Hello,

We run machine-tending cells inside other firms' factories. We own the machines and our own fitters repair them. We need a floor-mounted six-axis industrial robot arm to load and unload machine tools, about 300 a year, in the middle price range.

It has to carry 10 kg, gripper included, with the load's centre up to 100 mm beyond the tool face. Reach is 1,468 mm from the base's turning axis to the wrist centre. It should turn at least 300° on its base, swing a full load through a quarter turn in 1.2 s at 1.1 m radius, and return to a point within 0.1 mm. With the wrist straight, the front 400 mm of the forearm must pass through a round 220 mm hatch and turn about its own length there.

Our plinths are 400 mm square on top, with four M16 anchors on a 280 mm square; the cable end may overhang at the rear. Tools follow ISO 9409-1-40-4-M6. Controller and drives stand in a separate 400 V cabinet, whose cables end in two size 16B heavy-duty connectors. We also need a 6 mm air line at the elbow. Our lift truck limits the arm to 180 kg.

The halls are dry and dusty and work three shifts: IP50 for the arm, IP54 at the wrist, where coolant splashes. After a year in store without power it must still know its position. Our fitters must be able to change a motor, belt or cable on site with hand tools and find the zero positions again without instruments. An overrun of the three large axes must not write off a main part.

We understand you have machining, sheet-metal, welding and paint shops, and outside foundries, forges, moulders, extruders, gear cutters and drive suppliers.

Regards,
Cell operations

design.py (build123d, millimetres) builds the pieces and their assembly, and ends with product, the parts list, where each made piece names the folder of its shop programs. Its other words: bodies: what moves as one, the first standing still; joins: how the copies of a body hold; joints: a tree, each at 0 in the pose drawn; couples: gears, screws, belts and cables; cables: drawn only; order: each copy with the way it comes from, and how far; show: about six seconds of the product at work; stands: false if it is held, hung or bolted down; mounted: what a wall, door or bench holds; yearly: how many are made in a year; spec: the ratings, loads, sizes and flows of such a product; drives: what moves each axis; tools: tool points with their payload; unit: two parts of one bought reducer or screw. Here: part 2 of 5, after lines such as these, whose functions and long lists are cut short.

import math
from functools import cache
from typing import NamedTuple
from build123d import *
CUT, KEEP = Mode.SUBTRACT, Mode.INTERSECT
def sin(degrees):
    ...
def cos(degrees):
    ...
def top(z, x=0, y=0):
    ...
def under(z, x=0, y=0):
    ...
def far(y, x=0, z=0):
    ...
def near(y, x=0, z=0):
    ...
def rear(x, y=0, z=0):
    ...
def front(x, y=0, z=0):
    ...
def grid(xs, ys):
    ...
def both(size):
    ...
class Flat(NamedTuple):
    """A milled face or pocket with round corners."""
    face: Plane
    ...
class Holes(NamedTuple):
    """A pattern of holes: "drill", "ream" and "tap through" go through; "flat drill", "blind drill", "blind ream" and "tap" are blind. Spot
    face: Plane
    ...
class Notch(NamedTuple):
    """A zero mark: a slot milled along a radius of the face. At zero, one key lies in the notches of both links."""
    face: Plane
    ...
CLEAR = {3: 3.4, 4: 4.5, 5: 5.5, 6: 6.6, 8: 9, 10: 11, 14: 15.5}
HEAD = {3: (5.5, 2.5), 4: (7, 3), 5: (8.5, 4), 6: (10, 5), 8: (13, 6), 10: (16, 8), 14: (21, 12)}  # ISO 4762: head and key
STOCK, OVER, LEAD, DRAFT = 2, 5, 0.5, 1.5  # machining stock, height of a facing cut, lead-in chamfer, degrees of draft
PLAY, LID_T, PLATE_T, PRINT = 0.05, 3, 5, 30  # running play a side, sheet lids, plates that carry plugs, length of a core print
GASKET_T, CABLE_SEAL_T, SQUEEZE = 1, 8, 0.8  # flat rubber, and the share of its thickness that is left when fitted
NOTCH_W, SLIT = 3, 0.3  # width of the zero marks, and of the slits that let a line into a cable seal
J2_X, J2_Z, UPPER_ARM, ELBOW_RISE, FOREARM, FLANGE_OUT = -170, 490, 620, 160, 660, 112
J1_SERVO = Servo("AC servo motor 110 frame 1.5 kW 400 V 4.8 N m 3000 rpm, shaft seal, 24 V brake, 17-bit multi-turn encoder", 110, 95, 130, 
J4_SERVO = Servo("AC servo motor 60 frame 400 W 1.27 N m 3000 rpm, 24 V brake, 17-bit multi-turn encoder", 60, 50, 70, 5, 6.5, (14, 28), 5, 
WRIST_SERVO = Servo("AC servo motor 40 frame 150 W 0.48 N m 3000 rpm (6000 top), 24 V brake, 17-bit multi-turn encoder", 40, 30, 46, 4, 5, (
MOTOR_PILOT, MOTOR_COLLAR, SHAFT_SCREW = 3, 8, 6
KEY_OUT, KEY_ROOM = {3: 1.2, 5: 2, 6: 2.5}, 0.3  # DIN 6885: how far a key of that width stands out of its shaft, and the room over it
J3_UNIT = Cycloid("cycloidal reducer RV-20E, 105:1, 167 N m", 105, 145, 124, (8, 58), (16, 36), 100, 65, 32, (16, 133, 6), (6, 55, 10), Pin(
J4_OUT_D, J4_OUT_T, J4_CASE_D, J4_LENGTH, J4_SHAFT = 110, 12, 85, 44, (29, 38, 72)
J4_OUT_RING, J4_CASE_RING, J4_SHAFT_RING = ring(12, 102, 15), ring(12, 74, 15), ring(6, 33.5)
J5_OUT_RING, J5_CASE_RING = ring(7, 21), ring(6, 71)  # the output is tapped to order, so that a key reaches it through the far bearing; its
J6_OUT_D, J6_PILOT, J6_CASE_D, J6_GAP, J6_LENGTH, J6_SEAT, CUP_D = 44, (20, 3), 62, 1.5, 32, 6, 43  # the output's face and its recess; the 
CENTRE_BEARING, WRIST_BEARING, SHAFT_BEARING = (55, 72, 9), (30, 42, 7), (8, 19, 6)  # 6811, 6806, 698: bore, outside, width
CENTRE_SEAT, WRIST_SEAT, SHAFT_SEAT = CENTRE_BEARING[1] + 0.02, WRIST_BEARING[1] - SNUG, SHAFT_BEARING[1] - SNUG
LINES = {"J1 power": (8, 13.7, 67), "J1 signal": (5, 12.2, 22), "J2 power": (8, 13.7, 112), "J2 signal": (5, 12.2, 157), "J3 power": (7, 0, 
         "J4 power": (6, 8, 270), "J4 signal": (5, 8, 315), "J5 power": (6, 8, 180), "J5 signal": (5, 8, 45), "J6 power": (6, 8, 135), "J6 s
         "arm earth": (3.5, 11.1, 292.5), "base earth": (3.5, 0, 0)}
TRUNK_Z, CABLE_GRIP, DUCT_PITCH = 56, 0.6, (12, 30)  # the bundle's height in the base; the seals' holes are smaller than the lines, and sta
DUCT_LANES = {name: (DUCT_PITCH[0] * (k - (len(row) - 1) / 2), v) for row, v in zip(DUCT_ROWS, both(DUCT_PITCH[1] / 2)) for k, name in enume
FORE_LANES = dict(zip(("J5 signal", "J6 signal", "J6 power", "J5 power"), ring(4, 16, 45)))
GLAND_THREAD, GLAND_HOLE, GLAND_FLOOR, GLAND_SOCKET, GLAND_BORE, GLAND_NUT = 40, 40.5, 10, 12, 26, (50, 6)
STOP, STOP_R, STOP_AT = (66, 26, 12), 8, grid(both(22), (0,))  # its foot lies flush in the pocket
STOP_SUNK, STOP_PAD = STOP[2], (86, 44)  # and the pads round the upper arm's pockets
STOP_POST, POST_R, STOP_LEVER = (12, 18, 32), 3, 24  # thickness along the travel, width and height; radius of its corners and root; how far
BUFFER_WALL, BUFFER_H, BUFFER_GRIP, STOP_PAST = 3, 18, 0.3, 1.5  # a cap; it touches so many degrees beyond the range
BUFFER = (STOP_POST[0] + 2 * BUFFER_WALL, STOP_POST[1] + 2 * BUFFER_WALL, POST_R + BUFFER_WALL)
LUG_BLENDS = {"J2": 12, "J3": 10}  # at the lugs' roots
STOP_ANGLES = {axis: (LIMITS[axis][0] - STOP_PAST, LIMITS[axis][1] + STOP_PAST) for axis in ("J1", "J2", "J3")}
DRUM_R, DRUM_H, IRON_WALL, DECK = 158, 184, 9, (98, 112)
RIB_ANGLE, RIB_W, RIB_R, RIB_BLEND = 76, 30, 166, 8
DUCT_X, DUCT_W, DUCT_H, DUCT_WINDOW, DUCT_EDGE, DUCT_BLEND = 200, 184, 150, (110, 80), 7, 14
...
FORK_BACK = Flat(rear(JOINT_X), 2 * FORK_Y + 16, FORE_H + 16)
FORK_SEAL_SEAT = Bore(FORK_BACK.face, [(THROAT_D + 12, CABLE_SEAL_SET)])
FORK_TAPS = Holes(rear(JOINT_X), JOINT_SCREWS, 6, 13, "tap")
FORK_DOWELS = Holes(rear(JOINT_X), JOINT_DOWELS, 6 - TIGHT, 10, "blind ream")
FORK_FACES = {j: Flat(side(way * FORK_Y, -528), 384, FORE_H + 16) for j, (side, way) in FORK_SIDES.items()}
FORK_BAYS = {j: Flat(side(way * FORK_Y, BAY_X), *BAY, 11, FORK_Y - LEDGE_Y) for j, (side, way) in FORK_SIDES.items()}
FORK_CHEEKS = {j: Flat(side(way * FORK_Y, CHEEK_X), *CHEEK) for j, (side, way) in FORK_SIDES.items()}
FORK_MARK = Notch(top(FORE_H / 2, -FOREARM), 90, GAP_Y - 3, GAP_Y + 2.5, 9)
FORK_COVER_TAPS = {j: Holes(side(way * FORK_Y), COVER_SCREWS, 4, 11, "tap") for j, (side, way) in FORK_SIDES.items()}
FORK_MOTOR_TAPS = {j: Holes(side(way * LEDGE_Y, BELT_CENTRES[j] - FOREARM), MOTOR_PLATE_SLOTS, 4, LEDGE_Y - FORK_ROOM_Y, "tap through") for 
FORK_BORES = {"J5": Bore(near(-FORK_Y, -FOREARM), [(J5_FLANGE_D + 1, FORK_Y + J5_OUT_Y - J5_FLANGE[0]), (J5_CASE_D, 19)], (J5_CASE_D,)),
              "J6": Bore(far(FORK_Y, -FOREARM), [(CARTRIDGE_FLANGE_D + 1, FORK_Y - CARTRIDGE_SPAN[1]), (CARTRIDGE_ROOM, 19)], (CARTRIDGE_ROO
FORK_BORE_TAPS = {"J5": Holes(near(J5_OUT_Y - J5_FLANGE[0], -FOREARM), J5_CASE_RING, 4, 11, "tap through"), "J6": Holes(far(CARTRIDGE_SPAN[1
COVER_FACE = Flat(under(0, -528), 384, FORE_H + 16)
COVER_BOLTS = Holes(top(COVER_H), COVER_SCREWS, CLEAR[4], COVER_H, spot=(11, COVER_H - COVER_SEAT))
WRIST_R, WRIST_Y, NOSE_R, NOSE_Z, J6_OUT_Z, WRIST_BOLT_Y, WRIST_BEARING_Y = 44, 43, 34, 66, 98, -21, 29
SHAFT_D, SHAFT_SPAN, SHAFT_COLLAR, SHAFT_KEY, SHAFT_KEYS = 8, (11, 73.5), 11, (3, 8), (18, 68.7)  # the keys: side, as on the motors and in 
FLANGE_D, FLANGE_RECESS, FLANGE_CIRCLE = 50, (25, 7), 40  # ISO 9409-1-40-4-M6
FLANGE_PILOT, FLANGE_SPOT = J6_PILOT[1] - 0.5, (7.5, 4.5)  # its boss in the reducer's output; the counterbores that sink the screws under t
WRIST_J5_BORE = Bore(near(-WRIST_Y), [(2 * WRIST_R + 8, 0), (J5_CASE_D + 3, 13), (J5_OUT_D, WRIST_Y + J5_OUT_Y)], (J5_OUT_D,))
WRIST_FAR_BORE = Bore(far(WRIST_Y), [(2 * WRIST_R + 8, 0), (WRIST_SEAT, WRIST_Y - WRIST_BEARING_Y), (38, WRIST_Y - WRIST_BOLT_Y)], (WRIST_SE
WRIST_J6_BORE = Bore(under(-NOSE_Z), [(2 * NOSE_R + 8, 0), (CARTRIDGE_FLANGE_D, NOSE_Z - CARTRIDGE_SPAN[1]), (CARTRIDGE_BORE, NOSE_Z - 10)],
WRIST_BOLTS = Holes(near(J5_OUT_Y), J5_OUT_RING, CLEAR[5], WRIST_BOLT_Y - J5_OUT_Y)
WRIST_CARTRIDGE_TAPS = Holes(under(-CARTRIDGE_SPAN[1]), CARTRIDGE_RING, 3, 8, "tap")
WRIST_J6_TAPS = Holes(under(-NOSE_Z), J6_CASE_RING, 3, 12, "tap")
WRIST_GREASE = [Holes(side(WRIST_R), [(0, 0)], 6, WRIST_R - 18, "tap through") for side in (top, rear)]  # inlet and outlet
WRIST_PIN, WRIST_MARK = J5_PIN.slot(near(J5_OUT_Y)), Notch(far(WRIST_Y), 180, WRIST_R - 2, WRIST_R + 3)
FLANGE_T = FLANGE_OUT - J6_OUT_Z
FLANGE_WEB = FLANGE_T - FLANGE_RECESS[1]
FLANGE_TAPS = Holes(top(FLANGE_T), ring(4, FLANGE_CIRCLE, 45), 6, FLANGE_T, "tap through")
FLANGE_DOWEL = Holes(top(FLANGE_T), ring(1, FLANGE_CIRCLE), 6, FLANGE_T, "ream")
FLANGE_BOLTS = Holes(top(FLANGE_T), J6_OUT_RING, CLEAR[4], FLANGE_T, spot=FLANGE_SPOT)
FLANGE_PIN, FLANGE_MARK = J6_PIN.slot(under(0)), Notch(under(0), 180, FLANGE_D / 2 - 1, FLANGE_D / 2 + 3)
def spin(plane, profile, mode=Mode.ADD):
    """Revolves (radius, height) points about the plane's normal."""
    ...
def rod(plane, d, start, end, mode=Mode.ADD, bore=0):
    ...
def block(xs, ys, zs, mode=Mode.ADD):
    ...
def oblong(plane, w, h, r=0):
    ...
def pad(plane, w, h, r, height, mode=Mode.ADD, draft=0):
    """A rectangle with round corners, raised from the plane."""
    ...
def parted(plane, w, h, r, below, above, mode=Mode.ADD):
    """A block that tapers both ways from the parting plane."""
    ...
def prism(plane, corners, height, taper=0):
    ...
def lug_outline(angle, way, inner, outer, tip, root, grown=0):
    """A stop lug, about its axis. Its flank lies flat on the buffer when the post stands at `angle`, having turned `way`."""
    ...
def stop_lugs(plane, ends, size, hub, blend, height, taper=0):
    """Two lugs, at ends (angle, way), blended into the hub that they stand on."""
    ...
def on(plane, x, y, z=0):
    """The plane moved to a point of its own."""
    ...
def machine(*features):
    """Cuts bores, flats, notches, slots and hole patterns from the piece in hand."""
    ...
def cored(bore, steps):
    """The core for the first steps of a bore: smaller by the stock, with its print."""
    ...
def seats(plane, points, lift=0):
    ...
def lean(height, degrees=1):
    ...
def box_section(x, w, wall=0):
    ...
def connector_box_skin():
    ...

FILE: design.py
@cache
def connector_box_room():
    with BuildPart() as room:
        loft([box_section(DUCT_X + BOX_END + STOCK, DUCT_W + 12, BOX_WALL), box_section(BOX_FLARE_X + 2, BOX_W - 3, BOX_WALL), box_section(BOX_X - BOX_END, BOX_W, BOX_WALL)], ruled=True)
        pad(rear(BOX_X - BOX_END - 1, 0, BOX_Z), *BOX_MOUTH, BOX_END + PRINT)
        pad(front(DUCT_X + BOX_END + STOCK + 1, 0, BOX_Z), *DUCT_WINDOW, 12, BOX_END + PRINT)
        pad(BOX_WINDOW.face.offset(-2), BOX_WINDOW.w - 2 * STOCK, BOX_WINDOW.h - 2 * STOCK, BOX_WINDOW.r, -10)
        rod(on(BOX_EARTH.face, *BOX_EARTH.at[0]), BOX_EARTH.spot[0] - 2, -3 * STOCK, 0, CUT)
    return room.part


def make_connector_box():
    with BuildPart() as box:
        add(connector_box_skin())
        add(connector_box_room(), mode=CUT)
        machine(BOX_FRONT, BOX_SEAL_SEAT, BOX_BACK, BOX_PANEL_PAD, BOX_WINDOW, BOX_BOLTS, BOX_PLATE_TAPS, BOX_PANEL_TAPS, BOX_EARTH)
    return box.part


def bowl(wall, floor, height):
    """The turret's drum, rear bulge and flared front, less a wall."""
    def plan(z):
        with BuildSketch(top(z, BULGE_X / 2)) as outline:
            SlotCenterToCenter(BULGE_X, 2 * (BOWL_R + lean(z - BOWL_Z) - wall))
        return outline.sketch

    with BuildPart() as body:
        loft([plan(BULGE_Z + floor), plan(height)], ruled=True)
        radius = BOWL_R - wall - 0.5
        spin(Plane.XY, [(0, BOWL_Z + floor), (radius, BOWL_Z + floor), (radius + lean(15), BULGE_Z + floor + 1), (0, BULGE_Z + floor + 1)])
        for x, y, z, a, b in FLARE:
            with BuildSketch(top(z + bool(wall), x, y)):
                Ellipse(a - 1.1 * wall, b - wall)
        loft(ruled=True)
        block(both(300), both(300), (100, BOWL_Z + floor), CUT)
    return body.part


@cache
def turret_skin():
    with BuildPart() as turret:
        add(bowl(0, 0, RIM_Z + STOCK))
        loft([oblong(on(Plane((*RIM_CENTRE, z), (cos(angle), sin(angle), 0), (sin(angle), -cos(angle), 0)), 180, 80), 150, 160) for angle, z in RIM_SWEEP], mode=CUT)
        block((FLANK_X, COVER_X - 10), (-125, 250), (RIM_Z, 500), CUT)
        block((COVER_X - 10, 200), both(250), (RIM_Z + STOCK, 500), CUT)
        block((-300, 0), (DISC_Y[1] - 1, 250), (RIM_Z, 500), CUT)
        spin(far(0, J2_X, J2_Z), [(0, DISC_Y[0]), (DISC_R - 3, DISC_Y[0]), (DISC_R, DISC_Y[0] + 3), (DISC_R, DISC_Y[1] + STOCK), (0, DISC_Y[1] + STOCK)])
        pad(near(DISC_Y[0] + 1, J2_X, J2_Z), J2_PAD, J2_PAD, 18, DISC_Y[0] + 1 - J2_MOTOR_Y + STOCK)
        ends = [(90 - angle, way) for angle, way in zip(STOP_ANGLES["J2"], (1, -1))]
        stop_lugs(near(J2_LUG_Y[1], J2_X, J2_Z), ends, J2_LUG, DISC_R, LUG_BLENDS["J2"], J2_LUG_Y[1] - J2_LUG_Y[0])
        rod(near(DISC_Y[0], J2_X + DISC_BOSS[0], J2_Z + DISC_BOSS[1]), DISC_BOSS[2], -1, DISC_BOSS[3])
        spin(Plane.XY, [(0, J1_CASE_Z - STOCK), (114, J1_CASE_Z - STOCK), (115, BOWL_Z - 4), (119, BOWL_Z + 1), (0, BOWL_Z + 1)])
        flank = lug_outline(STOP_ANGLES["J1"][1], 1, *J1_LUG, 0, 0, lean(J1_LUG_H - 5))[:2]
        prism(top(J1_LUG_Z + J1_LUG_H), flank + [(x, -y) for x, y in flank[::-1]], -J1_LUG_H, 1)
        pad(top(KNOB_RIB[1], KNOB_RIB[0] + 25, KNOB_RIB[2]), 50, KNOB_RIB[3], 3, KNOB[1] - KNOB_RIB[1], draft=-1)
        rod(front(0, KNOB[0], KNOB[1]), KNOB[2], 160, -KNOB[3])
        for way in both(1):
            pad(on(top(BOWL_Z + 1).rotated((0, 0, way * RIB_ANGLE)), RIB_R - 8, 0), 12, RIB_W - 4, 3, MARK_Z - BOWL_Z, draft=-1)
            for x in both(SIDE_PAD_PITCH / 2):
                with BuildSketch(near(way * (BOWL_R - 4), SIDE_PAD_X + x, SIDE_PAD_Z)):
                    SlotOverall(SIDE_PAD[1], SIDE_PAD[0], rotation=90)
                extrude(amount=SIDE_PAD_Y + STOCK - BOWL_R + 4, dir=(0, way, 0))
    return turret.part


@cache
def turret_room():
    with BuildPart() as room:
        add(bowl(IRON_WALL, FLOOR_T, RIM_Z + 10))
        block((-300, FLANK_X), (DISC_Y[0], DISC_Y[0] + WEB_T), (BOWL_Z, 500), CUT)
        block((FLANK_X - WEB_T, FLANK_X), (DISC_Y[0], 300), (BOWL_Z, 500), CUT)  # below the rim, the flank runs on to the far wall and closes the upright's foot to a box
        with BuildSketch(near(DISC_Y[0])):
            Polygon((FLANK_X, BOWL_Z), (GUSSET_X, BOWL_Z), (GUSSET_X, DOME_Z), (FLANK_X, GUSSET_Z), align=None)
        extrude(amount=-WEB_T, mode=CUT)
        rod(far(0, J2_X, J2_Z), 2 * DISC_R + 1, DISC_Y[0], DISC_Y[1] + 5, CUT)
        pad(near(DISC_Y[0] + 1, J2_X, J2_Z), J2_PAD + 1, J2_PAD + 1, 18, DISC_Y[0] + 1 - J2_MOTOR_Y + STOCK, CUT)
        spin(Plane.XY, [(0, BOWL_Z), (92, BOWL_Z), (92, BOWL_Z + FLOOR_T - 1), (80, 206), (78, DOME_Z - 4), (74, DOME_Z), (46, DOME_Z), (41, TUBE_TOP - 2), (0, TUBE_TOP - 2)], CUT)
        pad(J1_PAD_FACE.offset(STOCK), J1_SERVO.frame, J1_SERVO.frame, 10, -24, CUT)
        rod(J1_PAD_FACE, 66, BOWL_Z - J1_MOTOR_Z, -5, CUT)
        for angle in (0, 90):
            pad(J1_PAD_FACE.rotated((0, 0, 45 + angle)).offset(-5), J1_SERVO.circle + 10, 16, 7, BOWL_Z - J1_MOTOR_Z + 5, CUT)
    return room.part


@cache
def turret_bores():
    with BuildPart() as cores:
        cored(TURRET_J1_BORE, 3)
        cored(TURRET_J2_BORE, 4)
    return cores.part


def make_turret():
    with BuildPart() as turret:
        add(turret_skin())
        add(turret_room(), mode=CUT)
        machine(TURRET_J1_BORE, TURRET_J1_PAD, TURRET_PINION_BORE, TURRET_RIM, TURRET_J2_BORE, TURRET_J2_PAD, TURRET_J2_PILOT, *TURRET_SIDE_PADS, *TURRET_PORTS)
        machine(TURRET_J1_TAPS, TURRET_J1_MOTOR_TAPS, TURRET_J2_TAPS, TURRET_J2_MOTOR_TAPS, TURRET_COVER_TAPS, TURRET_J1_GREASE, *TURRET_J2_GREASE, *TURRET_SIDE_TAPS)
        machine(TURRET_J1_MARK, TURRET_J2_MARK)
    return turret.part


def arm_section(z, w, y0, y1):
    """A box section that tapers both ways from the parting."""
    with BuildSketch(top(z)) as section:
        flank = [(w / 2 - lean(ARM_PARTING - y0, DRAFT), y0), (w / 2, ARM_PARTING), (w / 2 - lean(y1 - ARM_PARTING, DRAFT), y1)]
        Polygon(*flank, *[(-x, y) for x, y in flank[::-1]], align=None)
        fillet([v for v in section.vertices() if abs(v.Y - ARM_PARTING) > 1], ARM_EDGE)
    return section.sketch


@cache
def upper_arm_skin():
    with BuildPart() as arm:
        loft([arm_section(*row) for row in ARM_ROWS])
        boss, mouth = HUB_BOSS
        spin(far(0), [(0, HUB_Y[0] - 0.5), (DISC_R - 3, HUB_Y[0] - 0.5), (DISC_R - 0.3, HUB_Y[0] + 3), (DISC_R, ARM_PARTING), (DISC_R - 1, HUB_Y[1] - 5), (DISC_R - 5, HUB_Y[1]), (DISC_R - 10, HUB_Y[1]),
                      (DISC_R - 14, 132), (boss + 8, 132), (boss + 3, 137), (boss, mouth + STOCK), (0, mouth + STOCK)])
        wide, narrow = ELBOW_HUB_R
        spin(far(0, 0, UPPER_ARM), [(0, ELBOW_HUB_Y[0] - STOCK), (wide - 1, ELBOW_HUB_Y[0] - STOCK), (wide, ARM_PARTING), (wide - 3, 138), (narrow, ELBOW_HUB_Y[1] + STOCK), (0, ELBOW_HUB_Y[1] + STOCK)])
        for face in STOP_FACES:
            pad(face.offset(-10), *STOP_PAD, 8, 10, draft=3)
        pad(on(ARM_MARKS[1].plane, MARK_EAR[0] - 15, 0, ELBOW_HUB_Y[0] - ARM_PARTING), 31, MARK_EAR[1] + 2, 4, ARM_PARTING - ELBOW_HUB_Y[0], draft=1)
    return arm.part


@cache
def upper_arm_room():
    with BuildPart() as room:
        loft([oblong(top(z, 0, (y0 + y1) / 2), w, y1 - y0, 6) for z, w, y0, y1 in ARM_ROOM])
        rod(far(0), ARM_POCKETS[0], J2_BOLT_Y + STOCK, HUB_BOSS[1] + PRINT)
        rod(far(0, 0, UPPER_ARM), ARM_POCKETS[1], J3_BOLT_Y + STOCK, ELBOW_HUB_Y[1] + PRINT)
        for face in STOP_FACES:  # the wall is thicker behind each stop block
            pad(face.offset(-STOP_BOSS), 2 * STOP_PAD[0], STOP_PAD[1], 8, STOP_BOSS, CUT)
    return room.part


def make_upper_arm():
    with BuildPart() as arm:
        add(upper_arm_skin())
        add(upper_arm_room(), mode=CUT)
        machine(ARM_J2_SEAT, ARM_J3_SEAT, ARM_J2_MOUTH, ARM_J3_MOUTH, *ARM_FLOORS, *ARM_STOP_POCKETS, *ARM_MARKS)
        machine(ARM_J2_BOLTS, ARM_J3_BOLTS, *ARM_LID_TAPS, *ARM_STOP_TAPS, *ARM_GREASE, ARM_CLIP_TAP, ARM_EARTH, *ARM_PINS)
    return arm.part


@cache
def elbow_housing_skin():
    with BuildPart() as elbow:
        rod(rear(0, 0, ELBOW_RISE), 2 * J4_NOSE_R, J4_X[0] - 10, 0)
        parted(far(0, sum(J4_X) / 2, ELBOW_RISE), J4_X[1] - J4_X[0] + 2 * STOCK + 3, 200, 0, -70, 70, KEEP)
        case = [(-50, J4_X[0] + 4, BELT_CASE_H + 4), (-62, J4_X[0] + 10, BELT_CASE_H + 3), (BELT_CASE_Y, -62, BELT_CASE_H)]  # y, front face, height
        sections = [(0, J4_X[0] + 3, BELT_CASE_H + 14), *case]
        loft([oblong(far(y, (x + (back := J4_X[1] + STOCK + 1 + lean(y))) / 2, ELBOW_RISE), back - x, h) for y, x, h in sections], ruled=True)
        loft([oblong(far(y, (x + (back := WING_X[1] - 1 + lean(y))) / 2, (z + ELBOW_RISE) / 2), back - x, ELBOW_RISE - z, 12) for y, x, z in CASE_GUSSET], ruled=True)
        with BuildSketch(near(0)) as web:
            Polygon(*ELBOW_WEB, align=None)
        for y in ELBOW_WEB_Y:
            extrude(web.sketch, abs(y), (0, y, 0), taper=1)
        spin(far(0), [(0, BARREL_Y[0] - STOCK), (BARREL_R - lean(47, DRAFT), BARREL_Y[0] - STOCK), (BARREL_R, 0), (BARREL_R - lean(70), BARREL_Y[1] + STOCK), (0, BARREL_Y[1] + STOCK)])
        pad(far(0, sum(WING_X) / 2, sum(WING_Z) / 2), WING_X[1] - WING_X[0] + 1, WING_Z[1] - WING_Z[0] + 1, 3, WING_Y + STOCK, draft=1)
        parted(far(0, sum(CROWN[:2]) / 2, CROWN_Z - 10), CROWN[1] - CROWN[0], 20, 3, -CROWN[2], CROWN[2])
        ends = [(angle - 90, way) for angle, way in zip(STOP_ANGLES["J3"], (-1, 1))]
        stop_lugs(near(0), ends, J3_LUG, BARREL_R, LUG_BLENDS["J3"], -J3_LUG_Y, 1)
        pad(far(0, J3_LUG_END + STOCK + 11), 20, 60, 0, J3_LUG_Y, CUT, draft=-1)
        spin(near(0), [(0, STOCK), (RECESS_R - 1.5, STOCK), (RECESS_R, 5 - BARREL_Y[0]), (0, 5 - BARREL_Y[0])], CUT)
    return elbow.part


@cache
def elbow_housing_room():
    with BuildPart() as room:
        cored(ELBOW_J3_BORE, 3)
        cored(ELBOW_J4_BORE, 3)
        with BuildSketch(rear(J4_WALL_X + STOCK, 0, ELBOW_RISE)):
            belt_outline(*BELT_ROOM_R, -J4_CENTRES)
        extrude(amount=J4_X[1] - J4_WALL_X + PRINT, dir=(1, 0, 0))
        for (start, end), radius in WEB_ROOM_Y:
            with BuildSketch(near(end)):
                Polygon(*WEB_ROOM, align=None)
                Circle(radius, mode=CUT)
            extrude(amount=end - start, dir=(0, -1, 0))
    return room.part

def make_elbow_housing():
    with BuildPart() as elbow:
        add(elbow_housing_skin())
        add(elbow_housing_room(), mode=CUT)
        machine(ELBOW_J3_BORE, ELBOW_MOUTH, ELBOW_J3_PILOT, ELBOW_J4_BORE, ELBOW_BACK, ELBOW_J4_FLOOR, ELBOW_WING_FACE, ELBOW_WING_BORE, ELBOW_LUG_END, ELBOW_J3_MARK, ELBOW_J4_MARK)
        machine(ELBOW_J3_TAPS, ELBOW_J3_MOTOR_TAPS, ELBOW_GREASE, ELBOW_J4_BOLTS, ELBOW_PLATE_TAPS, ELBOW_COVER_TAPS, ELBOW_WING_TAPS, ELBOW_CROWN_TAPS)
    return elbow.part


def belt_outline(r0, r1, centres, mode=Mode.ADD):
    """In a sketch: two circles, the second along x, and their outer tangents."""
    way = math.copysign(1, centres)
    c = (r0 - r1) / abs(centres)
    s = math.sqrt(1 - c * c)
    a, b = (way * r0 * c, r0 * s), (centres + way * r1 * c, r1 * s)
    rim = [Edge.make_line(a, b), Edge.make_three_point_arc(b, (centres + way * r1, 0), (b[0], -b[1])),
           Edge.make_line((b[0], -b[1]), (a[0], -a[1])), Edge.make_three_point_arc((a[0], -a[1]), (-way * r0, 0), a)]
    add(Face(Wire(rim)), mode=mode)


def neck_section(x):
    with BuildSketch(rear(x)) as section:
        half = FORE_H / 2
        flank = [(half - lean(half, DRAFT), -half), (half, 0), (half - lean(half, DRAFT), half)]
        Polygon(*flank, *[(-y, z) for y, z in flank[::-1]], align=None)
        fillet([v for v in section.vertices() if abs(v.Y) > 1], NECK_EDGE)
    return section.sketch


@cache
def forearm_neck_skin():
    with BuildPart() as neck:
        extrude(neck_section(WAIST_X), WAIST_X - JOINT_X + 10, (-1, 0, 0))
        spin(rear(0), [(0, WAIST_X), (WAIST_R - 1, WAIST_X), (62, WAIST_X - NECK_SHOULDER), (62, JOINT_X - 20), (0, JOINT_X - 20)], KEEP)
        spin(rear(0), [(0, NECK_X + 10), (NECK_R, NECK_X + 10), (NECK_R, NECK_X - 8), (WAIST_R, WAIST_X + 4), (WAIST_R, WAIST_X - 10), (0, WAIST_X - 10)])
        parted(top(0, (NECK_X + JOINT_X) / 2), NECK_X - JOINT_X + 2 * STOCK + 3, 200, 0, -70, 70, KEEP)
    return neck.part


@cache
def forearm_neck_room():
    with BuildPart() as room:
        inside = FORE_H - 2 * LIGHT_WALL
        pad(front(WAIST_X), inside, inside, NECK_EDGE - LIGHT_WALL, WAIST_X - JOINT_X - JOINT_WALL - STOCK)
        step = WAIST_X - NECK_SHOULDER_WALL
        spin(rear(0), [(0, step), (WAIST_R - 1, step), (62, step - NECK_SHOULDER), (62, JOINT_X), (0, JOINT_X)], KEEP)
        r = WAIST_R - LIGHT_WALL
        spin(rear(0), [(0, NECK_X + PRINT), (13, NECK_X + PRINT), (13, -120), (r - 4, -120), (r, -124), (r, WAIST_X - 22), (THROAT_D / 2, WAIST_X - 22), (THROAT_D / 2, JOINT_X - PRINT), (0, JOINT_X - PRINT)])
    return room.part


def make_forearm_neck():
    with BuildPart() as neck:
        add(forearm_neck_skin())
        add(forearm_neck_room(), mode=CUT)
        machine(NECK_SEAT, NECK_FRONT, NECK_MARK, NECK_ACCESS, NECK_TAPS, NECK_BOLTS, NECK_DOWEL, NECK_SLOT, NECK_PIN)
    return neck.part


def side_outline(plane, inset=0, back=JOINT_X):
    """The side of the fork, which the covers and their gaskets follow."""
    half, corner = FORE_H / 2 - inset, FORK_CORNER - inset
    with BuildSketch(plane) as outline:
        with BuildLine():
            FilletPolyline((-FOREARM, -half), (back - inset, -half), (back - inset, half), (-FOREARM, half), radius=corner)
            ThreePointArc((-FOREARM, half), (-FOREARM - half, 0), (-FOREARM, -half))
        make_face()
    return outline.sketch


@cache
def forearm_fork_skin():
    with BuildPart() as fork:
        extrude(side_outline(near(0), back=JOINT_X + STOCK + 2), FORK_Y + 10, both=True)
        extrude(neck_section(JOINT_X + 10), 50, (-1, 0, 0))
        parted(top(0, JOINT_X + STOCK + 1.5 - 200), 400, 2 * (FORK_Y + STOCK) + 3, 0, -60, 60, KEEP)
        for way in (top, under):
            pad(way(0, GAP_X - 100), 200, 2 * GAP_Y, 12, 60, CUT, draft=-1)
    return fork.part


@cache
def forearm_fork_room():
    with BuildPart() as room:
        pad(rear(GAP_X + LIGHT_WALL + 2), 2 * FORK_ROOM_Y, FORE_H - 2 * LIGHT_WALL, 8, JOINT_X - GAP_X - 36)
        spin(rear(JOINT_X), [(0, PRINT), (THROAT_D / 2, PRINT), (THROAT_D / 2, -14), (THROAT_D / 2 + 8, -30), (0, -30)])
        pad(near(FORK_Y + PRINT, BAY_X), *WINDOW, 5, 2 * (FORK_Y + PRINT))
    return room.part


def make_forearm_fork():
    with BuildPart() as fork:
        add(forearm_fork_skin())
        add(forearm_fork_room(), mode=CUT)
        machine(FORK_BACK, FORK_SEAL_SEAT, FORK_TAPS, FORK_DOWELS, FORK_MARK)
        for side in FORK_SIDES:
            machine(FORK_FACES[side], FORK_BAYS[side], FORK_CHEEKS[side], FORK_BORES[side], FORK_COVER_TAPS[side], FORK_MOTOR_TAPS[side], FORK_BORE_TAPS[side])
    return fork.part


@cache
def side_cover_skin():
    with BuildPart() as cover:
        loft([side_outline(top(-STOCK)), side_outline(top(COVER_H), 0.6)], ruled=True)
        fillet(cover.faces().sort_by(Axis.Z)[-1].edges(), COVER_EDGE)
    return cover.part


@cache
def side_cover_room():
    with BuildPart() as room:
        loft([side_outline(top(-STOCK), COVER_WALL + 0.5), side_outline(top(COVER_H - COVER_WALL), COVER_WALL + 1.2)], ruled=True)
        fillet(room.faces().sort_by(Axis.Z)[-1].edges(), COVER_EDGE - COVER_WALL)
        for x, y in COVER_SCREWS:
            spin(top(0, x, y), [(0, -5), (9.5, -5), (8.5, COVER_H), (0, COVER_H)], CUT)
    return room.part


def make_side_cover():
    with BuildPart() as cover:
        add(side_cover_skin())
        add(side_cover_room(), mode=CUT)
        machine(COVER_FACE, COVER_BOLTS)
    return cover.part


@cache
def wrist_body_skin():
    with BuildPart() as wrist:
        rod(far(0), 2 * WRIST_R, *both(WRIST_Y + 10))
        rod(under(0), 2 * NOSE_R, 0, NOSE_Z + 10)
        fillet([e for e in wrist.edges() if e.geom_type == GeomType.BSPLINE], 6)
        parted(rear(0), 2 * (WRIST_Y + STOCK + 1), 2 * (NOSE_Z + STOCK + 1), 0, -50, 50, KEEP)
    return wrist.part


@cache
def wrist_body_room():
    with BuildPart() as room:
        rod(far(0), WRIST_FAR_BORE.steps[-1][0] - 2 * STOCK, WRIST_BOLT_Y + STOCK, WRIST_Y + 2 * PRINT)
        cored(WRIST_J5_BORE, 1)
    return room.part


def make_wrist_body():
    with BuildPart() as wrist:
        add(wrist_body_skin())
        machine(WRIST_J5_BORE, WRIST_FAR_BORE, WRIST_J6_BORE, WRIST_BOLTS, WRIST_CARTRIDGE_TAPS, WRIST_J6_TAPS, *WRIST_GREASE, WRIST_PIN, WRIST_MARK)
    return wrist.part


# ---------------------------------------------------------------- turned pieces: profiles are (radius, z), outside from the bottom up
C = LEAD
TUBE_L, TUBE_LAND = TUBE_TOP - J1_BOLT_Z, J1_OUT_Z - J1_BOLT_Z
TUBE_BOLTS = Holes(under(-TUBE_FLANGE[1]), BASE_TUBE_TAPS.at, CLEAR[4], TUBE_FLANGE[1])
TUBE_OUTSIDE = [(TUBE_FLANGE[0] / 2 - C, -TUBE_FLANGE[1]), (TUBE_FLANGE[0] / 2, C - TUBE_FLANGE[1]), (TUBE_FLANGE[0] / 2, 0), (TUBE_PILOT / 2 - 0.02, 0), (TUBE_PILOT / 2 - 0.02, TUBE_LAND - 1.5),
                (TUBE_D / 2, TUBE_LAND + 1), (TUBE_D / 2, TUBE_L - 3), (TUBE_D / 2 - 1, TUBE_L)]
TUBE_INSIDE = [(TUBE_BORE / 2 + 1, -TUBE_FLANGE[1]), (TUBE_BORE / 2, 1 - TUBE_FLANGE[1]), (TUBE_BORE / 2, TUBE_L - 1), (TUBE_BORE / 2 + 1, TUBE_L)]
LINER_END, LINER_LAND, LINER_GRIP, LINER_ROUND = -TUBE_L - TUBE_FLANGE[1] - 3, 20, 0.1, 5  # from its head; it stands out of the tube at both ends
LINER_OUTSIDE = [(TUBE_BORE / 2 - 0.1 - C, LINER_END), (TUBE_BORE / 2 - 0.1, LINER_END + C), (TUBE_BORE / 2 - 0.1, -LINER_LAND - 1), ((TUBE_BORE + LINER_GRIP) / 2, -LINER_LAND), ((TUBE_BORE + LINER_GRIP) / 2, 0),
                 (LINER_HEAD[0] / 2, 0), (LINER_HEAD[0] / 2, LINER_HEAD[1])]
LINER_INSIDE = [(LINER_BORE / 2 + 0.7, LINER_END), (LINER_BORE / 2, LINER_END + 2), (LINER_BORE / 2, LINER_HEAD[1])]
GUARD_L = GUARD_END_X - J4_OUT_X
GUARD_OUTSIDE = [(GUARD_FLANGE[0] / 2 - C, -GUARD_FLANGE[1]), (GUARD_FLANGE[0] / 2 - 0.03, C - GUARD_FLANGE[1]), (GUARD_FLANGE[0] / 2 - 0.03, 0), (GUARD_D / 2, 0), (GUARD_D / 2, GUARD_L - C), (GUARD_D / 2 - C, GUARD_L)]
GUARD_INSIDE = [(GUARD_BORE / 2 + 1.5, -GUARD_FLANGE[1]), (GUARD_BORE / 2, 1.5 - GUARD_FLANGE[1]), (GUARD_BORE / 2, GUARD_L - C), (GUARD_BORE / 2 + C, GUARD_L)]
PINION_TIP, WHEEL_TIP = MODULE * (PINION_TEETH + 2), MODULE * (WHEEL_TEETH + 2)
PINION_OUTSIDE = [(PINION_TIP / 2, 0), (PINION_TIP / 2, PINION_W), (PINION_HUB / 2 + 1, PINION_W), (PINION_HUB / 2, PINION_W + 1), (PINION_HUB / 2, PINION_L - C), (PINION_HUB / 2 - C, PINION_L)]
PINION_INSIDE = [(J1_SERVO.shaft[0] / 2 + C, 0), (J1_SERVO.shaft[0] / 2, C), (J1_SERVO.shaft[0] / 2, PINION_L - C), (J1_SERVO.shaft[0] / 2 + C, PINION_L)]
WHEEL_WEB = WHEEL_T - WHEEL_DISH[1]
WHEEL_INSIDE = [(WHEEL_BORE / 2 + C, 0), (WHEEL_BORE / 2, C), (WHEEL_BORE / 2, WHEEL_WEB), (WHEEL_DISH[0] / 2 - 1, WHEEL_WEB), (WHEEL_DISH[0] / 2, WHEEL_WEB + 1), (WHEEL_DISH[0] / 2, WHEEL_T)]
WHEEL_BOLTS = Holes(top(WHEEL_WEB), WHEEL_RING, CLEAR[5], WHEEL_WEB)
NOSE_S, SEAT_S, BACK_S = CARTRIDGE_SPAN
CARTRIDGE_OUTSIDE = [(CARTRIDGE_D / 2 - 1, NOSE_S), (CARTRIDGE_D / 2, NOSE_S + 2), (CARTRIDGE_D / 2, SEAT_S), (CARTRIDGE_FLANGE_D / 2 - 0.2, SEAT_S), (CARTRIDGE_FLANGE_D / 2 - 0.2, BACK_S - C), (CARTRIDGE_FLANGE_D / 2 - 0.2 - C, BACK_S)]
CARTRIDGE_INSIDE = [(SHAFT_SEAT / 2 + C, NOSE_S), (SHAFT_SEAT / 2, NOSE_S + C), (SHAFT_SEAT / 2, NOSE_S + SHAFT_BEARING[2]), (8, NOSE_S + SHAFT_BEARING[2]),
                    (8, BACK_S - SHAFT_BEARING[2]), (SHAFT_SEAT / 2, BACK_S - SHAFT_BEARING[2]), (SHAFT_SEAT / 2, BACK_S - C), (SHAFT_SEAT / 2 + C, BACK_S)]
CARTRIDGE_BOLTS = Holes(top(BACK_S), CARTRIDGE_RING, CLEAR[3], BACK_S - SEAT_S)
SHAFT_OUTSIDE = [(SHAFT_D / 2 - C, SHAFT_SPAN[0]), (SHAFT_D / 2, SHAFT_SPAN[0] + C), (SHAFT_D / 2, BACK_S), (SHAFT_COLLAR / 2, BACK_S), (SHAFT_COLLAR / 2, WRIST_PULLEY_Y), (SHAFT_D / 2, WRIST_PULLEY_Y),
                 (SHAFT_D / 2, SHAFT_SPAN[1] - C), (SHAFT_D / 2 - C, SHAFT_SPAN[1])]
KEYSEATS = [Notch(Plane((SHAFT_D / 2, 0, z), (0, 0, 1), (1, 0, 0)), 0, *both((SHAFT_KEY[1] - SHAFT_KEY[0]) / 2), SHAFT_KEY[0] - KEY_OUT[SHAFT_KEY[0]]) for z in SHAFT_KEYS]
SHAFT_TAP = Holes(top(SHAFT_SPAN[1]), [(0, 0)], 3, 8, "tap")
FLANGE_BOSS_R, FLANGE_EYE = J6_PILOT[0] / 2 - 0.01, 11
FLANGE_OUTSIDE = [(FLANGE_BOSS_R - C, -FLANGE_PILOT), (FLANGE_BOSS_R, C - FLANGE_PILOT), (FLANGE_BOSS_R, 0), (FLANGE_D / 2 - C, 0), (FLANGE_D / 2, C), (FLANGE_D / 2, FLANGE_T - C), (FLANGE_D / 2 - C, FLANGE_T)]
FLANGE_INSIDE = [(FLANGE_EYE / 2, -FLANGE_PILOT), (FLANGE_EYE / 2, FLANGE_WEB), (FLANGE_RECESS[0] / 2, FLANGE_WEB), (FLANGE_RECESS[0] / 2, FLANGE_T - C), (FLANGE_RECESS[0] / 2 + C, FLANGE_T)]


class Pulley(NamedTuple):
    """An HTD pulley. Hub: diameter and length."""
    teeth: int
    pitch: float
    width: float
    bore: float
    key: float = 0
    hub: tuple = (0, 0)

    @property
    def outside(self):
        return round(self.teeth * self.pitch / math.pi - {3: 0.76, 5: 1.14}[self.pitch], 2)

    @property
    def form(self):
        """A groove's depth, and the radii of its root and of the teeth's tips."""
        return {3: (1.28, 0.91, 0.26), 5: (2.16, 1.6, 0.5)}[self.pitch]

    @property
    def groove(self):
        """The groove on +x, with the land after it: the start, middle and end of each arc."""
        r, (depth, root, crest) = self.outside / 2, self.form
        deep, high = r - depth + root, r - crest
        angle = math.degrees(math.acos((deep ** 2 + high ** 2 - (root + crest) ** 2) / (2 * deep * high)))
        centre, rim = (Vector(k * cos(angle), k * sin(angle)) for k in (high, r))
        flank = centre + (Vector(deep, 0) - centre).normalized() * crest
        corner = [flank, centre + (flank + rim - centre * 2).normalized() * crest, rim]
        before = [Vector(p.X, -p.Y) for p in corner[::-1]]
        land = [Vector(r * cos(a), r * sin(a)) for a in (angle, 180 / self.teeth, 360 / self.teeth - angle)]
        return [before, [before[-1], Vector(r - depth, 0), flank], corner, land]


PULLEY_FLANGE = 1.5
WRIST_PULLEY = Pulley(WRIST_TEETH, WRIST_PITCH, WRIST_PULLEY_W, SHAFT_D, SHAFT_KEY[0])
WRIST_MOTOR_PULLEY = WRIST_PULLEY._replace(hub=(20, WRIST_PULLEY_Y - LEDGE_Y - MOTOR_COLLAR))
J4_MOTOR_PULLEY = Pulley(J4_TEETH[0], J4_PITCH, J4_PULLEY_W + 2 * PULLEY_FLANGE, J4_SERVO.shaft[0], J4_SERVO.key, (30, 6))
J4_HOLLOW_PULLEY = Pulley(J4_TEETH[1], J4_PITCH, J4_PULLEY_W, J4_SHAFT[1])
HOLLOW_SEAT, HOLLOW_LIP, HOLLOW_EYE, HOLLOW_RECESS = J4_OUT_X + J4_SHAFT[2] - J4_PULLEY_X, 3, GUARD_D + 1, 42  # its lip is screwed to the end of the reducer's input shaft
HOLLOW_INSIDE = [(J4_SHAFT[1] / 2 + C, 0), (J4_SHAFT[1] / 2, C), (J4_SHAFT[1] / 2, HOLLOW_SEAT), (HOLLOW_EYE / 2, HOLLOW_SEAT),
                 (HOLLOW_EYE / 2, HOLLOW_SEAT + HOLLOW_LIP), (HOLLOW_RECESS / 2, HOLLOW_SEAT + HOLLOW_LIP), (HOLLOW_RECESS / 2, J4_PULLEY_W)]
HOLLOW_BOLTS = Holes(top(HOLLOW_SEAT + HOLLOW_LIP), J4_SHAFT_RING, CLEAR[3], HOLLOW_LIP)


def keyway(d, w, start, end, mode=CUT, room=KEY_ROOM):
    block((0, d / 2 + KEY_OUT[w] + room), both(w / 2), (start, end), mode)


def pulley_outline(size):
    return Face(Wire([Edge.make_three_point_arc(*(p.rotate(Axis.Z, 360 * k / size.teeth) for p in arc)) for k in range(size.teeth) for arc in size.groove]))


def gear_outline(teeth):
    """Involute teeth of 20 degrees, one of them on +x."""
    pitch = MODULE * teeth / 2
    base, root, crest = pitch * cos(20), pitch - 1.25 * MODULE, pitch + MODULE

    def roll(r):
        angle = math.acos(min(base / r, 1))
        return math.degrees(math.tan(angle) - angle)

    def point(r, angle, side):
        angle += side * (90 / teeth - math.degrees(BACKLASH / 4 / pitch) + roll(pitch) - roll(r))
        return r * cos(angle), r * sin(angle)

    low, edges = max(base, root), []
    for angle in (360 * k / teeth for k in range(teeth)):
        for side in both(1):
            edges.append(Edge.make_three_point_arc(*(point(r, angle, side) for r in (low, (low + crest) / 2, crest))))
            if low > root:
                edges.append(Edge.make_line(point(root, angle, side), point(low, angle, side)))
        edges.append(Edge.make_line(point(crest, angle, -1), point(crest, angle, 1)))
        edges.append(Edge.make_line(point(root, angle, 1), point(root, angle + 360 / teeth, -1)))
    return Face(Wire(edges))


def make_j1_cable_tube():
    with BuildPart() as tube:
        spin(Plane.XY, TUBE_OUTSIDE + TUBE_INSIDE[::-1])
        machine(TUBE_BOLTS)
    return tube.part


def make_j1_liner():  # keeps the harness off the steel tube and its edges
    with BuildPart() as liner:
        spin(Plane.XY, LINER_OUTSIDE + LINER_INSIDE[::-1])
        fillet(liner.faces().sort_by(Axis.Z)[-1].inner_wires()[0].edges(), LINER_ROUND)
    return liner.part


def make_j4_guard_tube():
    with BuildPart() as tube:
        spin(Plane.XY, GUARD_OUTSIDE + GUARD_INSIDE[::-1])
    return tube.part


def make_j1_pinion():
    with BuildPart() as pinion:
        extrude(gear_outline(PINION_TEETH), PINION_W, (0, 0, 1))
        spin(Plane.XY, [(0, PINION_W), *PINION_OUTSIDE[2:], (0, PINION_L)])
        spin(Plane.XY, [(0, 0), *PINION_INSIDE, (0, PINION_L)], CUT)
        keyway(J1_SERVO.shaft[0], J1_SERVO.key, 0, PINION_L)
    return pinion.part


def make_j1_wheel():
    with BuildPart() as wheel:
        extrude(gear_outline(WHEEL_TEETH), WHEEL_T, (0, 0, 1))
        spin(Plane.XY, [(0, 0), *WHEEL_INSIDE, (0, WHEEL_T)], CUT)
        machine(WHEEL_BOLTS)
    return wheel.part


def make_j4_hollow_pulley():  # it has no flanges, so that the belt slides on from behind
    with BuildPart() as wheel:
        extrude(pulley_outline(J4_HOLLOW_PULLEY), J4_PULLEY_W, (0, 0, 1))
        spin(Plane.XY, [(0, 0), *HOLLOW_INSIDE, (0, J4_PULLEY_W)], CUT)
        machine(HOLLOW_BOLTS)
    return wheel.part


def make_bearing_cartridge():
    with BuildPart() as cartridge:
        spin(Plane.XY, CARTRIDGE_OUTSIDE + CARTRIDGE_INSIDE[::-1])
        machine(CARTRIDGE_BOLTS)
    return cartridge.part


def make_mitre_shaft():
    with BuildPart() as shaft:
        spin(Plane.XY, [(0, SHAFT_SPAN[0]), *SHAFT_OUTSIDE, (0, SHAFT_SPAN[1])])
        machine(*KEYSEATS, SHAFT_TAP)
    return shaft.part


def make_tool_flange():  # ISO 9409-1-40-4-M6
    with BuildPart() as flange:
        spin(Plane.XY, FLANGE_OUTSIDE + FLANGE_INSIDE[::-1])
        machine(FLANGE_TAPS, FLANGE_DOWEL, FLANGE_BOLTS, FLANGE_PIN, FLANGE_MARK)
    return flange.part


SINK_D = 18  # countersink for ISO 10642 M8
STOP_FOOT = Flat(top(STOP[2]), STOP[0] - 2 * PLAY, STOP[1] - 2 * PLAY, STOP_R, STOP[2])


def make_stop_block():
    with BuildPart() as stop:
        pad(Plane.XY, STOP_FOOT.w, STOP_FOOT.h, STOP_FOOT.r, STOP_FOOT.depth)
        pad(STOP_FOOT.face, *STOP_POST[:2], POST_R, STOP_POST[2])
        fillet(stop.faces().filter_by(Axis.Z).sort_by(Axis.Z)[1].inner_wires()[0].edges(), POST_R)
        with Locations(*seats(STOP_FOOT.face, STOP_AT)):
            CounterSinkHole(CLEAR[8] / 2, SINK_D / 2, counter_sink_angle=90)
    return stop.part


def buffer_core():
    return pad(Plane.XY, STOP_POST[0] - BUFFER_GRIP, STOP_POST[1] - BUFFER_GRIP, POST_R, BUFFER_H - BUFFER_WALL, Mode.PRIVATE)


def make_stop_buffer():  # stretched over the end of the block's post
    with BuildPart() as buffer:
        pad(Plane.XY, *BUFFER, BUFFER_H, draft=1)
        fillet(buffer.faces().sort_by(Axis.Z)[-1].edges(), BUFFER_WALL - 1)
        add(buffer_core(), mode=CUT)
    return buffer.part


# ---------------------------------------------------------------- sheet pieces, flat on z = 0
BELLY_T, COVER_T, ARM_LID_D, BEND_R = 1.5, 3, (130, 95), 3
SIDE_PLATE, STRAP_R = (SIDE_PAD_PITCH + 22, 92), 1


def pierce(points, d):
    with Locations(*points):
        Circle(d / 2, mode=CUT)


def slots(points, d, travel=both(SLOT_TRAVEL / 2)):
    with Locations(*((x + sum(travel) / 2, y) for x, y in points)):
        SlotCenterToCenter(travel[1] - travel[0], d, mode=CUT)


def slit(x, y, angle):
    with Locations(Location((x, y), angle)):
        Rectangle(DUCT_WINDOW[1], SLIT, align=(Align.MIN, Align.CENTER), mode=CUT)


class ClampRing(NamedTuple):
    """A steel ring that spreads the preload of a reducer's screws on the aluminium."""
    outside: float
    bore: float
    t: float
    at: list
    screw: int


J3_RING, J4_RING, J5_RING = ClampRing(73, 38, 4, J3_UNIT.out_ring, 10), ClampRing(84, 64, 2, J4_CASE_RING, 4), ClampRing(29.4, 11, 2, J5_OUT_RING, 5)


def clamp_ring(size):
    with BuildPart() as washer:
        with BuildSketch():
            Circle(size.outside / 2)
            pierce([(0, 0)], size.bore)
            pierce(size.at, CLEAR[size.screw])
        extrude(amount=size.t)
    return washer.part


def make_j3_clamp_ring():
    return clamp_ring(J3_RING)


def make_j4_clamp_ring():
    return clamp_ring(J4_RING)


def make_j5_clamp_ring():
    return clamp_ring(J5_RING)


def make_belly_plate():
    with BuildPart() as plate:
        with BuildSketch():
            Circle(BELLY_D / 2 - 1)
            pierce(BASE_BELLY_TAPS.at, CLEAR[4])
        extrude(amount=BELLY_T)
    return plate.part


CONNECTOR_TAPS = Holes(top(PLATE_T), [(x + u, y + v) for x, y in CONNECTOR_AT for u, v in CONNECTOR_HOLES], 4, PLATE_T, "tap through")
EARTH_TAP = Holes(top(PLATE_T), [EARTH_AT], 6, PLATE_T, "tap through")


def make_connector_plate():
    with BuildPart() as plate:
        with BuildSketch():
            RectangleRounded(BOX_W, BOX_H, BOX_CORNER)
            pierce(BOX_PLATE_TAPS.at, CLEAR[5])
            pierce([AIR_AT], UNION_HOLE)
            with Locations(*CONNECTOR_AT):
                RectangleRounded(*CONNECTOR_CUT, 2, mode=CUT)
        extrude(amount=PLATE_T)
        machine(CONNECTOR_TAPS, EARTH_TAP)
    return plate.part


def make_plate_gasket():
    with BuildPart() as gasket:
        with BuildSketch():
            RectangleRounded(BOX_W, BOX_H, BOX_CORNER)
            RectangleRounded(*BOX_MOUTH, mode=CUT)
            pierce(BOX_PLATE_TAPS.at, CLEAR[5])
        extrude(amount=GASKET_T)
    return gasket.part


STRAP_TAPS = Holes(top(LID_T), grid(both(STRAP_SPAN / 2), (CELL_Y,)), 3, LID_T, "tap through")
STANDOFF_HOLES = Holes(top(LID_T), [(x, BOARD_Y + y) for x, y in BOARD_HOLES], STANDOFF[0], LID_T)


def make_battery_panel():
    with BuildPart() as panel:
        with BuildSketch():
            RectangleRounded(*PANEL, 5)
            pierce(BOX_PANEL_TAPS.at, CLEAR[4])
        extrude(amount=LID_T)
        machine(STRAP_TAPS, STANDOFF_HOLES)
    return panel.part


STRAP_END, TONGUE = STRAP_SPAN / 2 + 5, (10, CELL_L / 2 + 0.7, 8)  # the tongues shut the cells in: width, reach, drop

def make_battery_strap():  # nylon, so that it cannot short a cell
    with BuildPart() as strap:
        with BuildSketch(near(0)) as section:
            half = [(CELL_D, CELL_D), (CELL_D, 0), (STRAP_END, 0), (STRAP_END, STRAP_T), (CELL_D + STRAP_T, STRAP_T), (CELL_D + STRAP_T, CELL_D + STRAP_T)]
            Polygon(*half, *[(-x, z) for x, z in half[::-1]], align=None)
            for radius, corners in ((STRAP_R + STRAP_T, (half[1], half[5])), (STRAP_R, (half[0], half[4]))):
                fillet([v for v in section.vertices() if any(math.dist((abs(v.X), v.Y), c) < 0.01 for c in corners)], radius)
        extrude(amount=STRAP_W / 2, both=True)
        width, reach, drop = TONGUE
        with BuildSketch(rear(0)) as section:
            half = [(reach, CELL_D), (reach, CELL_D - drop), (reach + STRAP_T, CELL_D - drop), (reach + STRAP_T, CELL_D + STRAP_T)]
            Polygon(*half, *[(-y, z) for y, z in half[::-1]], align=None)
            for radius, corner in ((STRAP_R + STRAP_T, half[3]), (STRAP_R, half[0])):
                fillet([v for v in section.vertices() if math.dist((abs(v.X), v.Y), corner) < 0.01], radius)
        extrude(amount=width / 2, both=True)
        machine(Holes(top(STRAP_T), grid(both(STRAP_SPAN / 2), (0,)), CLEAR[3], STRAP_T))
    return strap.part


def make_battery_board():
    with BuildPart() as board:
        with BuildSketch():
            Rectangle(*BOARD[:2])
            pierce(BOARD_HOLES, 3.2)
        extrude(amount=BOARD[2])
    return board.part


COVER_R, COVER_RELIEF = BOWL_R + 3, (3, 8)  # bend reliefs: width and depth
TIE_TAB, TIE_PITCH, TIE_D, TIE_Z = (-16, 40, 48, 1), 22, 8, 34  # a tab for a tool's cable ties: middle, width, height, and its way up
CLIP_TABS, CLIP_Z = [(y, 40, 38, -1) for y in (41, -84)], -20  # these hang under the rim and carry the J1 and J2 cables
CLINCH, CLIP = (6.4, 0.9, 8.7, 2), (13, 2, 12, 15)  # nut: shank and body; P-clip: bore, band, width, and from screw to loop
TIE_HOLES = Holes(rear(COVER_X + COVER_T, TIE_TAB[0], TIE_Z), grid(both(TIE_PITCH / 2), (0,)), TIE_D, COVER_T)
CLIP_HOLES = Holes(front(COVER_X, 0, CLIP_Z), [(y, 0) for y, *_ in CLIP_TABS], CLINCH[0], COVER_T)


def turret_cover_outline():
    with BuildSketch() as outline:
        with Locations((BULGE_X, 0)):
            Circle(COVER_R)
        with Locations((COVER_X, 0)):
            Rectangle(200, 400, align=(Align.MAX, Align.CENTER), mode=CUT)
        for y, width, *_ in (TIE_TAB, *CLIP_TABS):
            with Locations((COVER_X, y)):
                Rectangle(2 * COVER_RELIEF[1], width + 2 * COVER_RELIEF[0], mode=CUT)
        pierce([(BULGE_X + x, y) for x, y in TURRET_COVER_TAPS.at], CLEAR[4])
    return outline.sketch


def make_turret_cover():
    with BuildPart() as cover:
        extrude(turret_cover_outline(), COVER_T)
        for y, width, height, way in (TIE_TAB, *CLIP_TABS):
            with BuildSketch((near if way > 0 else far)(y, COVER_X, 0 if way > 0 else COVER_T)) as tab:
                Polygon((0, 0), (COVER_RELIEF[1], 0), (COVER_RELIEF[1], COVER_T), (COVER_T, COVER_T), (COVER_T, height), (0, height), align=None)
                for radius, corner in ((BEND_R + COVER_T, (0, 0)), (BEND_R, (COVER_T, COVER_T))):
                    fillet(tab.vertices().sort_by_distance(corner)[0], radius)
            extrude(amount=width / 2, both=True)
        machine(TIE_HOLES, CLIP_HOLES)
    return cover.part


def make_harness_plate():
    with BuildPart() as plate:
        with BuildSketch():
            RectangleRounded(*SIDE_PLATE, 10)
            pierce(SIDE_HOLES, CLEAR[8])
            pierce([(0, SIDE_PAD_Z - PORT_Z)], GLAND_HOLE)
        extrude(amount=LID_T)
    return plate.part


def arm_lid(k):
    with BuildPart() as lid:
        with BuildSketch():
            Circle(ARM_LID_D[k] / 2)
            pierce(ARM_LID_TAPS[k].at, CLEAR[4])
            pierce([(0, 0)], GLAND_HOLE)
        extrude(amount=LID_T)
    return lid.part


def make_shoulder_lid():
    return arm_lid(0)


def make_elbow_lid():
    return arm_lid(1)


def on_wing(x, z):
    """A point of the elbow, on the wing's lid."""
    return x - sum(WING_X) / 2, sum(WING_Z) / 2 - z


WING_LID_W, WING_LID_R, WING_LID_DROP = WING_Z[1] - WING_Z[0] - 4, 6, WING_Y - RETURN_Y
WING_LID_START, WING_LID_END, WING_LID_BACK = (on_wing(x, 0)[0] for x in (WING_X[0] + 2, WING_END, RETURN_X))
WING_LID_HOLES = [(ELBOW_WING_TAPS.at, CLEAR[4]), ([on_wing(*GUIDE_AT)], GLAND_HOLE), ([on_wing(*UNION_AT)], UNION_HOLE)]
WING_LID_SOCKETS = Holes(top(WING_LID_T - WING_LID_DROP), [on_wing(*spot) for spot in SOCKETS_AT.values()], PANEL_HOLE, WING_LID_T)


def make_wing_lid():
    t, low = WING_LID_T, -WING_LID_DROP
    with BuildPart() as lid:
        with BuildSketch(near(0)) as section:
            inner, outer = [(WING_LID_END - t, 0), (WING_LID_END - t, low + t)], [(WING_LID_END, low), (WING_LID_END, t)]
            Polygon((WING_LID_START, t), (WING_LID_START, 0), *inner, (WING_LID_BACK, low + t), (WING_LID_BACK, low), *outer, align=None)
            for radius, corners in ((WING_LID_BEND + t, outer), (WING_LID_BEND, inner)):
                fillet([section.vertices().sort_by_distance(corner)[0] for corner in corners], radius)
        extrude(amount=WING_LID_W / 2, both=True)
        fillet(lid.edges().filter_by(Axis.Z).filter_by_position(Axis.X, WING_LID_START - 1, WING_LID_BACK + 1), WING_LID_R)
        machine(*(Holes(top(t), points, d, t) for points, d in WING_LID_HOLES), WING_LID_SOCKETS)
    return lid.part


J4_MOTOR_TAPS = Holes(top(J4_PLATE_T, -J4_CENTRES), J4_SERVO.holes, J4_SERVO.screw, J4_PLATE_T, "tap through")
WRIST_MOTOR_TAPS = Holes(top(MOTOR_PLATE[2]), WRIST_SERVO.holes, WRIST_SERVO.screw, MOTOR_PLATE[2], "tap through")


def cut_disc(radius, edge):
    """A circle, less what lies to the left of the edge."""
    with BuildSketch(mode=Mode.PRIVATE) as outline:
        Circle(radius)
        with Locations((edge, 0)):
            Rectangle(radius, 2 * radius, align=(Align.MAX, Align.CENTER), mode=CUT)
        fillet([v for v in outline.vertices() if abs(v.X - edge) < 0.01], 5)
    return outline.sketch


def make_j4_motor_plate():
    with BuildPart() as plate:
        with BuildSketch():
            Circle(J4_NOSE_R - 1)
            with Locations((BELT_CASE_Y / 2, 0)):
                RectangleRounded(-BELT_CASE_Y, BELT_CASE_H, 4)
            slots(ELBOW_PLATE_TAPS.at + ELBOW_COVER_TAPS.at, CLEAR[4], (-J4_SLIDE[0], J4_SLIDE[1]))  # the plate slides to take the belt and to tension it
            add(cut_disc(*J4_WINDOW), mode=CUT)  # here the belt is laid on, seen and tried
            pierce([(-J4_CENTRES, 0)], J4_SERVO.pilot + 0.4)
        extrude(amount=J4_PLATE_T)
        machine(J4_MOTOR_TAPS)
    return plate.part


def make_j4_belt_cover():  # comes off with the motor left in place, and passes over the wrist harness's plugs
    with BuildPart() as cover:
        with BuildSketch():
            add(cut_disc(J4_NOSE_R - 1, J4_COVER_EDGE))
            pierce(ELBOW_COVER_TAPS.at, CLEAR[4])
            pierce([(0, 0)], GUARD_D + 3)
        extrude(amount=J4_COVER_T)
    return cover.part


def make_wrist_motor_plate():
    with BuildPart() as plate:
        with BuildSketch():
            RectangleRounded(*MOTOR_PLATE[:2], 4)
            slots(MOTOR_PLATE_SLOTS, CLEAR[4])
            pierce([(0, 0)], WRIST_SERVO.pilot + 0.4)
        extrude(amount=MOTOR_PLATE[2])
        machine(WRIST_MOTOR_TAPS)
    return plate.part


def make_cover_gasket():
    with BuildPart() as gasket:
        with BuildSketch():
            add(side_outline(Plane.XY))
            add(side_outline(Plane.XY, GASKET_W), mode=CUT)
            pierce(COVER_SCREWS, CLEAR[4])
        extrude(amount=GASKET_T)
    return gasket.part


DUCT_SEAL, FORE_SEAL_D = (BOX_SEAL_SEAT.w, BOX_SEAL_SEAT.h, BOX_SEAL_SEAT.r), FORK_SEAL_SEAT.steps[0][0]


def make_duct_seal():  # grips the harness below J1; each line is pressed in through its slit
    with BuildPart() as seal:
        with BuildSketch():
            RectangleRounded(*DUCT_SEAL)
            for name, (x, y) in DUCT_LANES.items():
                pierce([(x, y)], LINES[name][0] - CABLE_GRIP)
                slit(x, y, math.copysign(90, y))
        extrude(amount=CABLE_SEAL_T)
    return seal.part


def make_forearm_seal():  # grips the wrist's cables beyond J4, and shuts the fork against splashes
    with BuildPart() as seal:
        with BuildSketch():
            Circle(FORE_SEAL_D / 2)
            for name, (x, y) in FORE_LANES.items():
                pierce([(x, y)], LINES[name][0] - CABLE_GRIP)
                slit(x, y, math.degrees(math.atan2(y, x)))
        extrude(amount=CABLE_SEAL_T)
    return seal.part


# ---------------------------------------------------------------- bought parts
def hexagon(plane, across, depth, mode=Mode.ADD):
    with BuildSketch(plane) as outline:
        RegularPolygon(across / 2, 6, major_radius=False)
    extrude(outline.sketch, depth, plane.z_dir, mode=mode)


@cache
def cap_screw(d, length):  # ISO 4762
    head, key = HEAD[d]
    with BuildPart() as screw:
        spin(Plane.XY, [(0, -length), (0.4 * d, -length), (d / 2, 0.1 * d - length), (d / 2, 0), (head / 2, 0), (head / 2, 0.9 * d), (head / 2 - 0.1 * d, d), (0, d)])
        hexagon(under(d), key, 0.55 * d, CUT)
    return screw.part


@cache
def sunk_screw(d, length):  # ISO 10642, from its top face
    head = 1.12 * d
    with BuildPart() as screw:
        spin(Plane.XY, [(0, -length), (0.4 * d, -length), (d / 2, 0.1 * d - length), (d / 2, d / 2 - SINK_D / 2), (head, head - SINK_D / 2), (head, 0), (0, 0)])
        hexagon(under(0), 5, 0.4 * d, CUT)
    return screw.part


@cache
def button_screw(d, length):  # ISO 7380
    with BuildPart() as screw:
        spin(Plane.XY, [(0, -length), (0.4 * d, -length), (d / 2, 0.1 * d - length), (d / 2, 0), (0.95 * d, 0), (0.95 * d, 0.55 * d), (0, 0.55 * d)])
        fillet(screw.faces().sort_by(Axis.Z)[-1].edges(), 0.48 * d)
        hexagon(under(0.55 * d), 2 * d / 3, 0.35 * d, CUT)
    return screw.part


@cache
def set_screw(d, length):  # ISO 4026, from its top face
    with BuildPart() as screw:
        spin(Plane.XY, [(0, -length), (0.35 * d, -length), (d / 2, 0.15 * d - length), (d / 2, 0), (0, 0)])
        hexagon(under(0), d / 2, 0.5 * d, CUT)
    return screw.part


@cache
def tube(bore, outside, length):
    with BuildPart() as part:
        rod(Plane.XY, outside, 0, length, bore=bore)
    return part.part


@cache
def dowel(d, length):  # ISO 2338
    with BuildPart() as pin:
        spin(Plane.XY, [(0, 0), (0.4 * d, 0), (d / 2, 0.1 * d), (d / 2, length - 0.1 * d), (0.4 * d, length), (0, length)])
    return pin.part
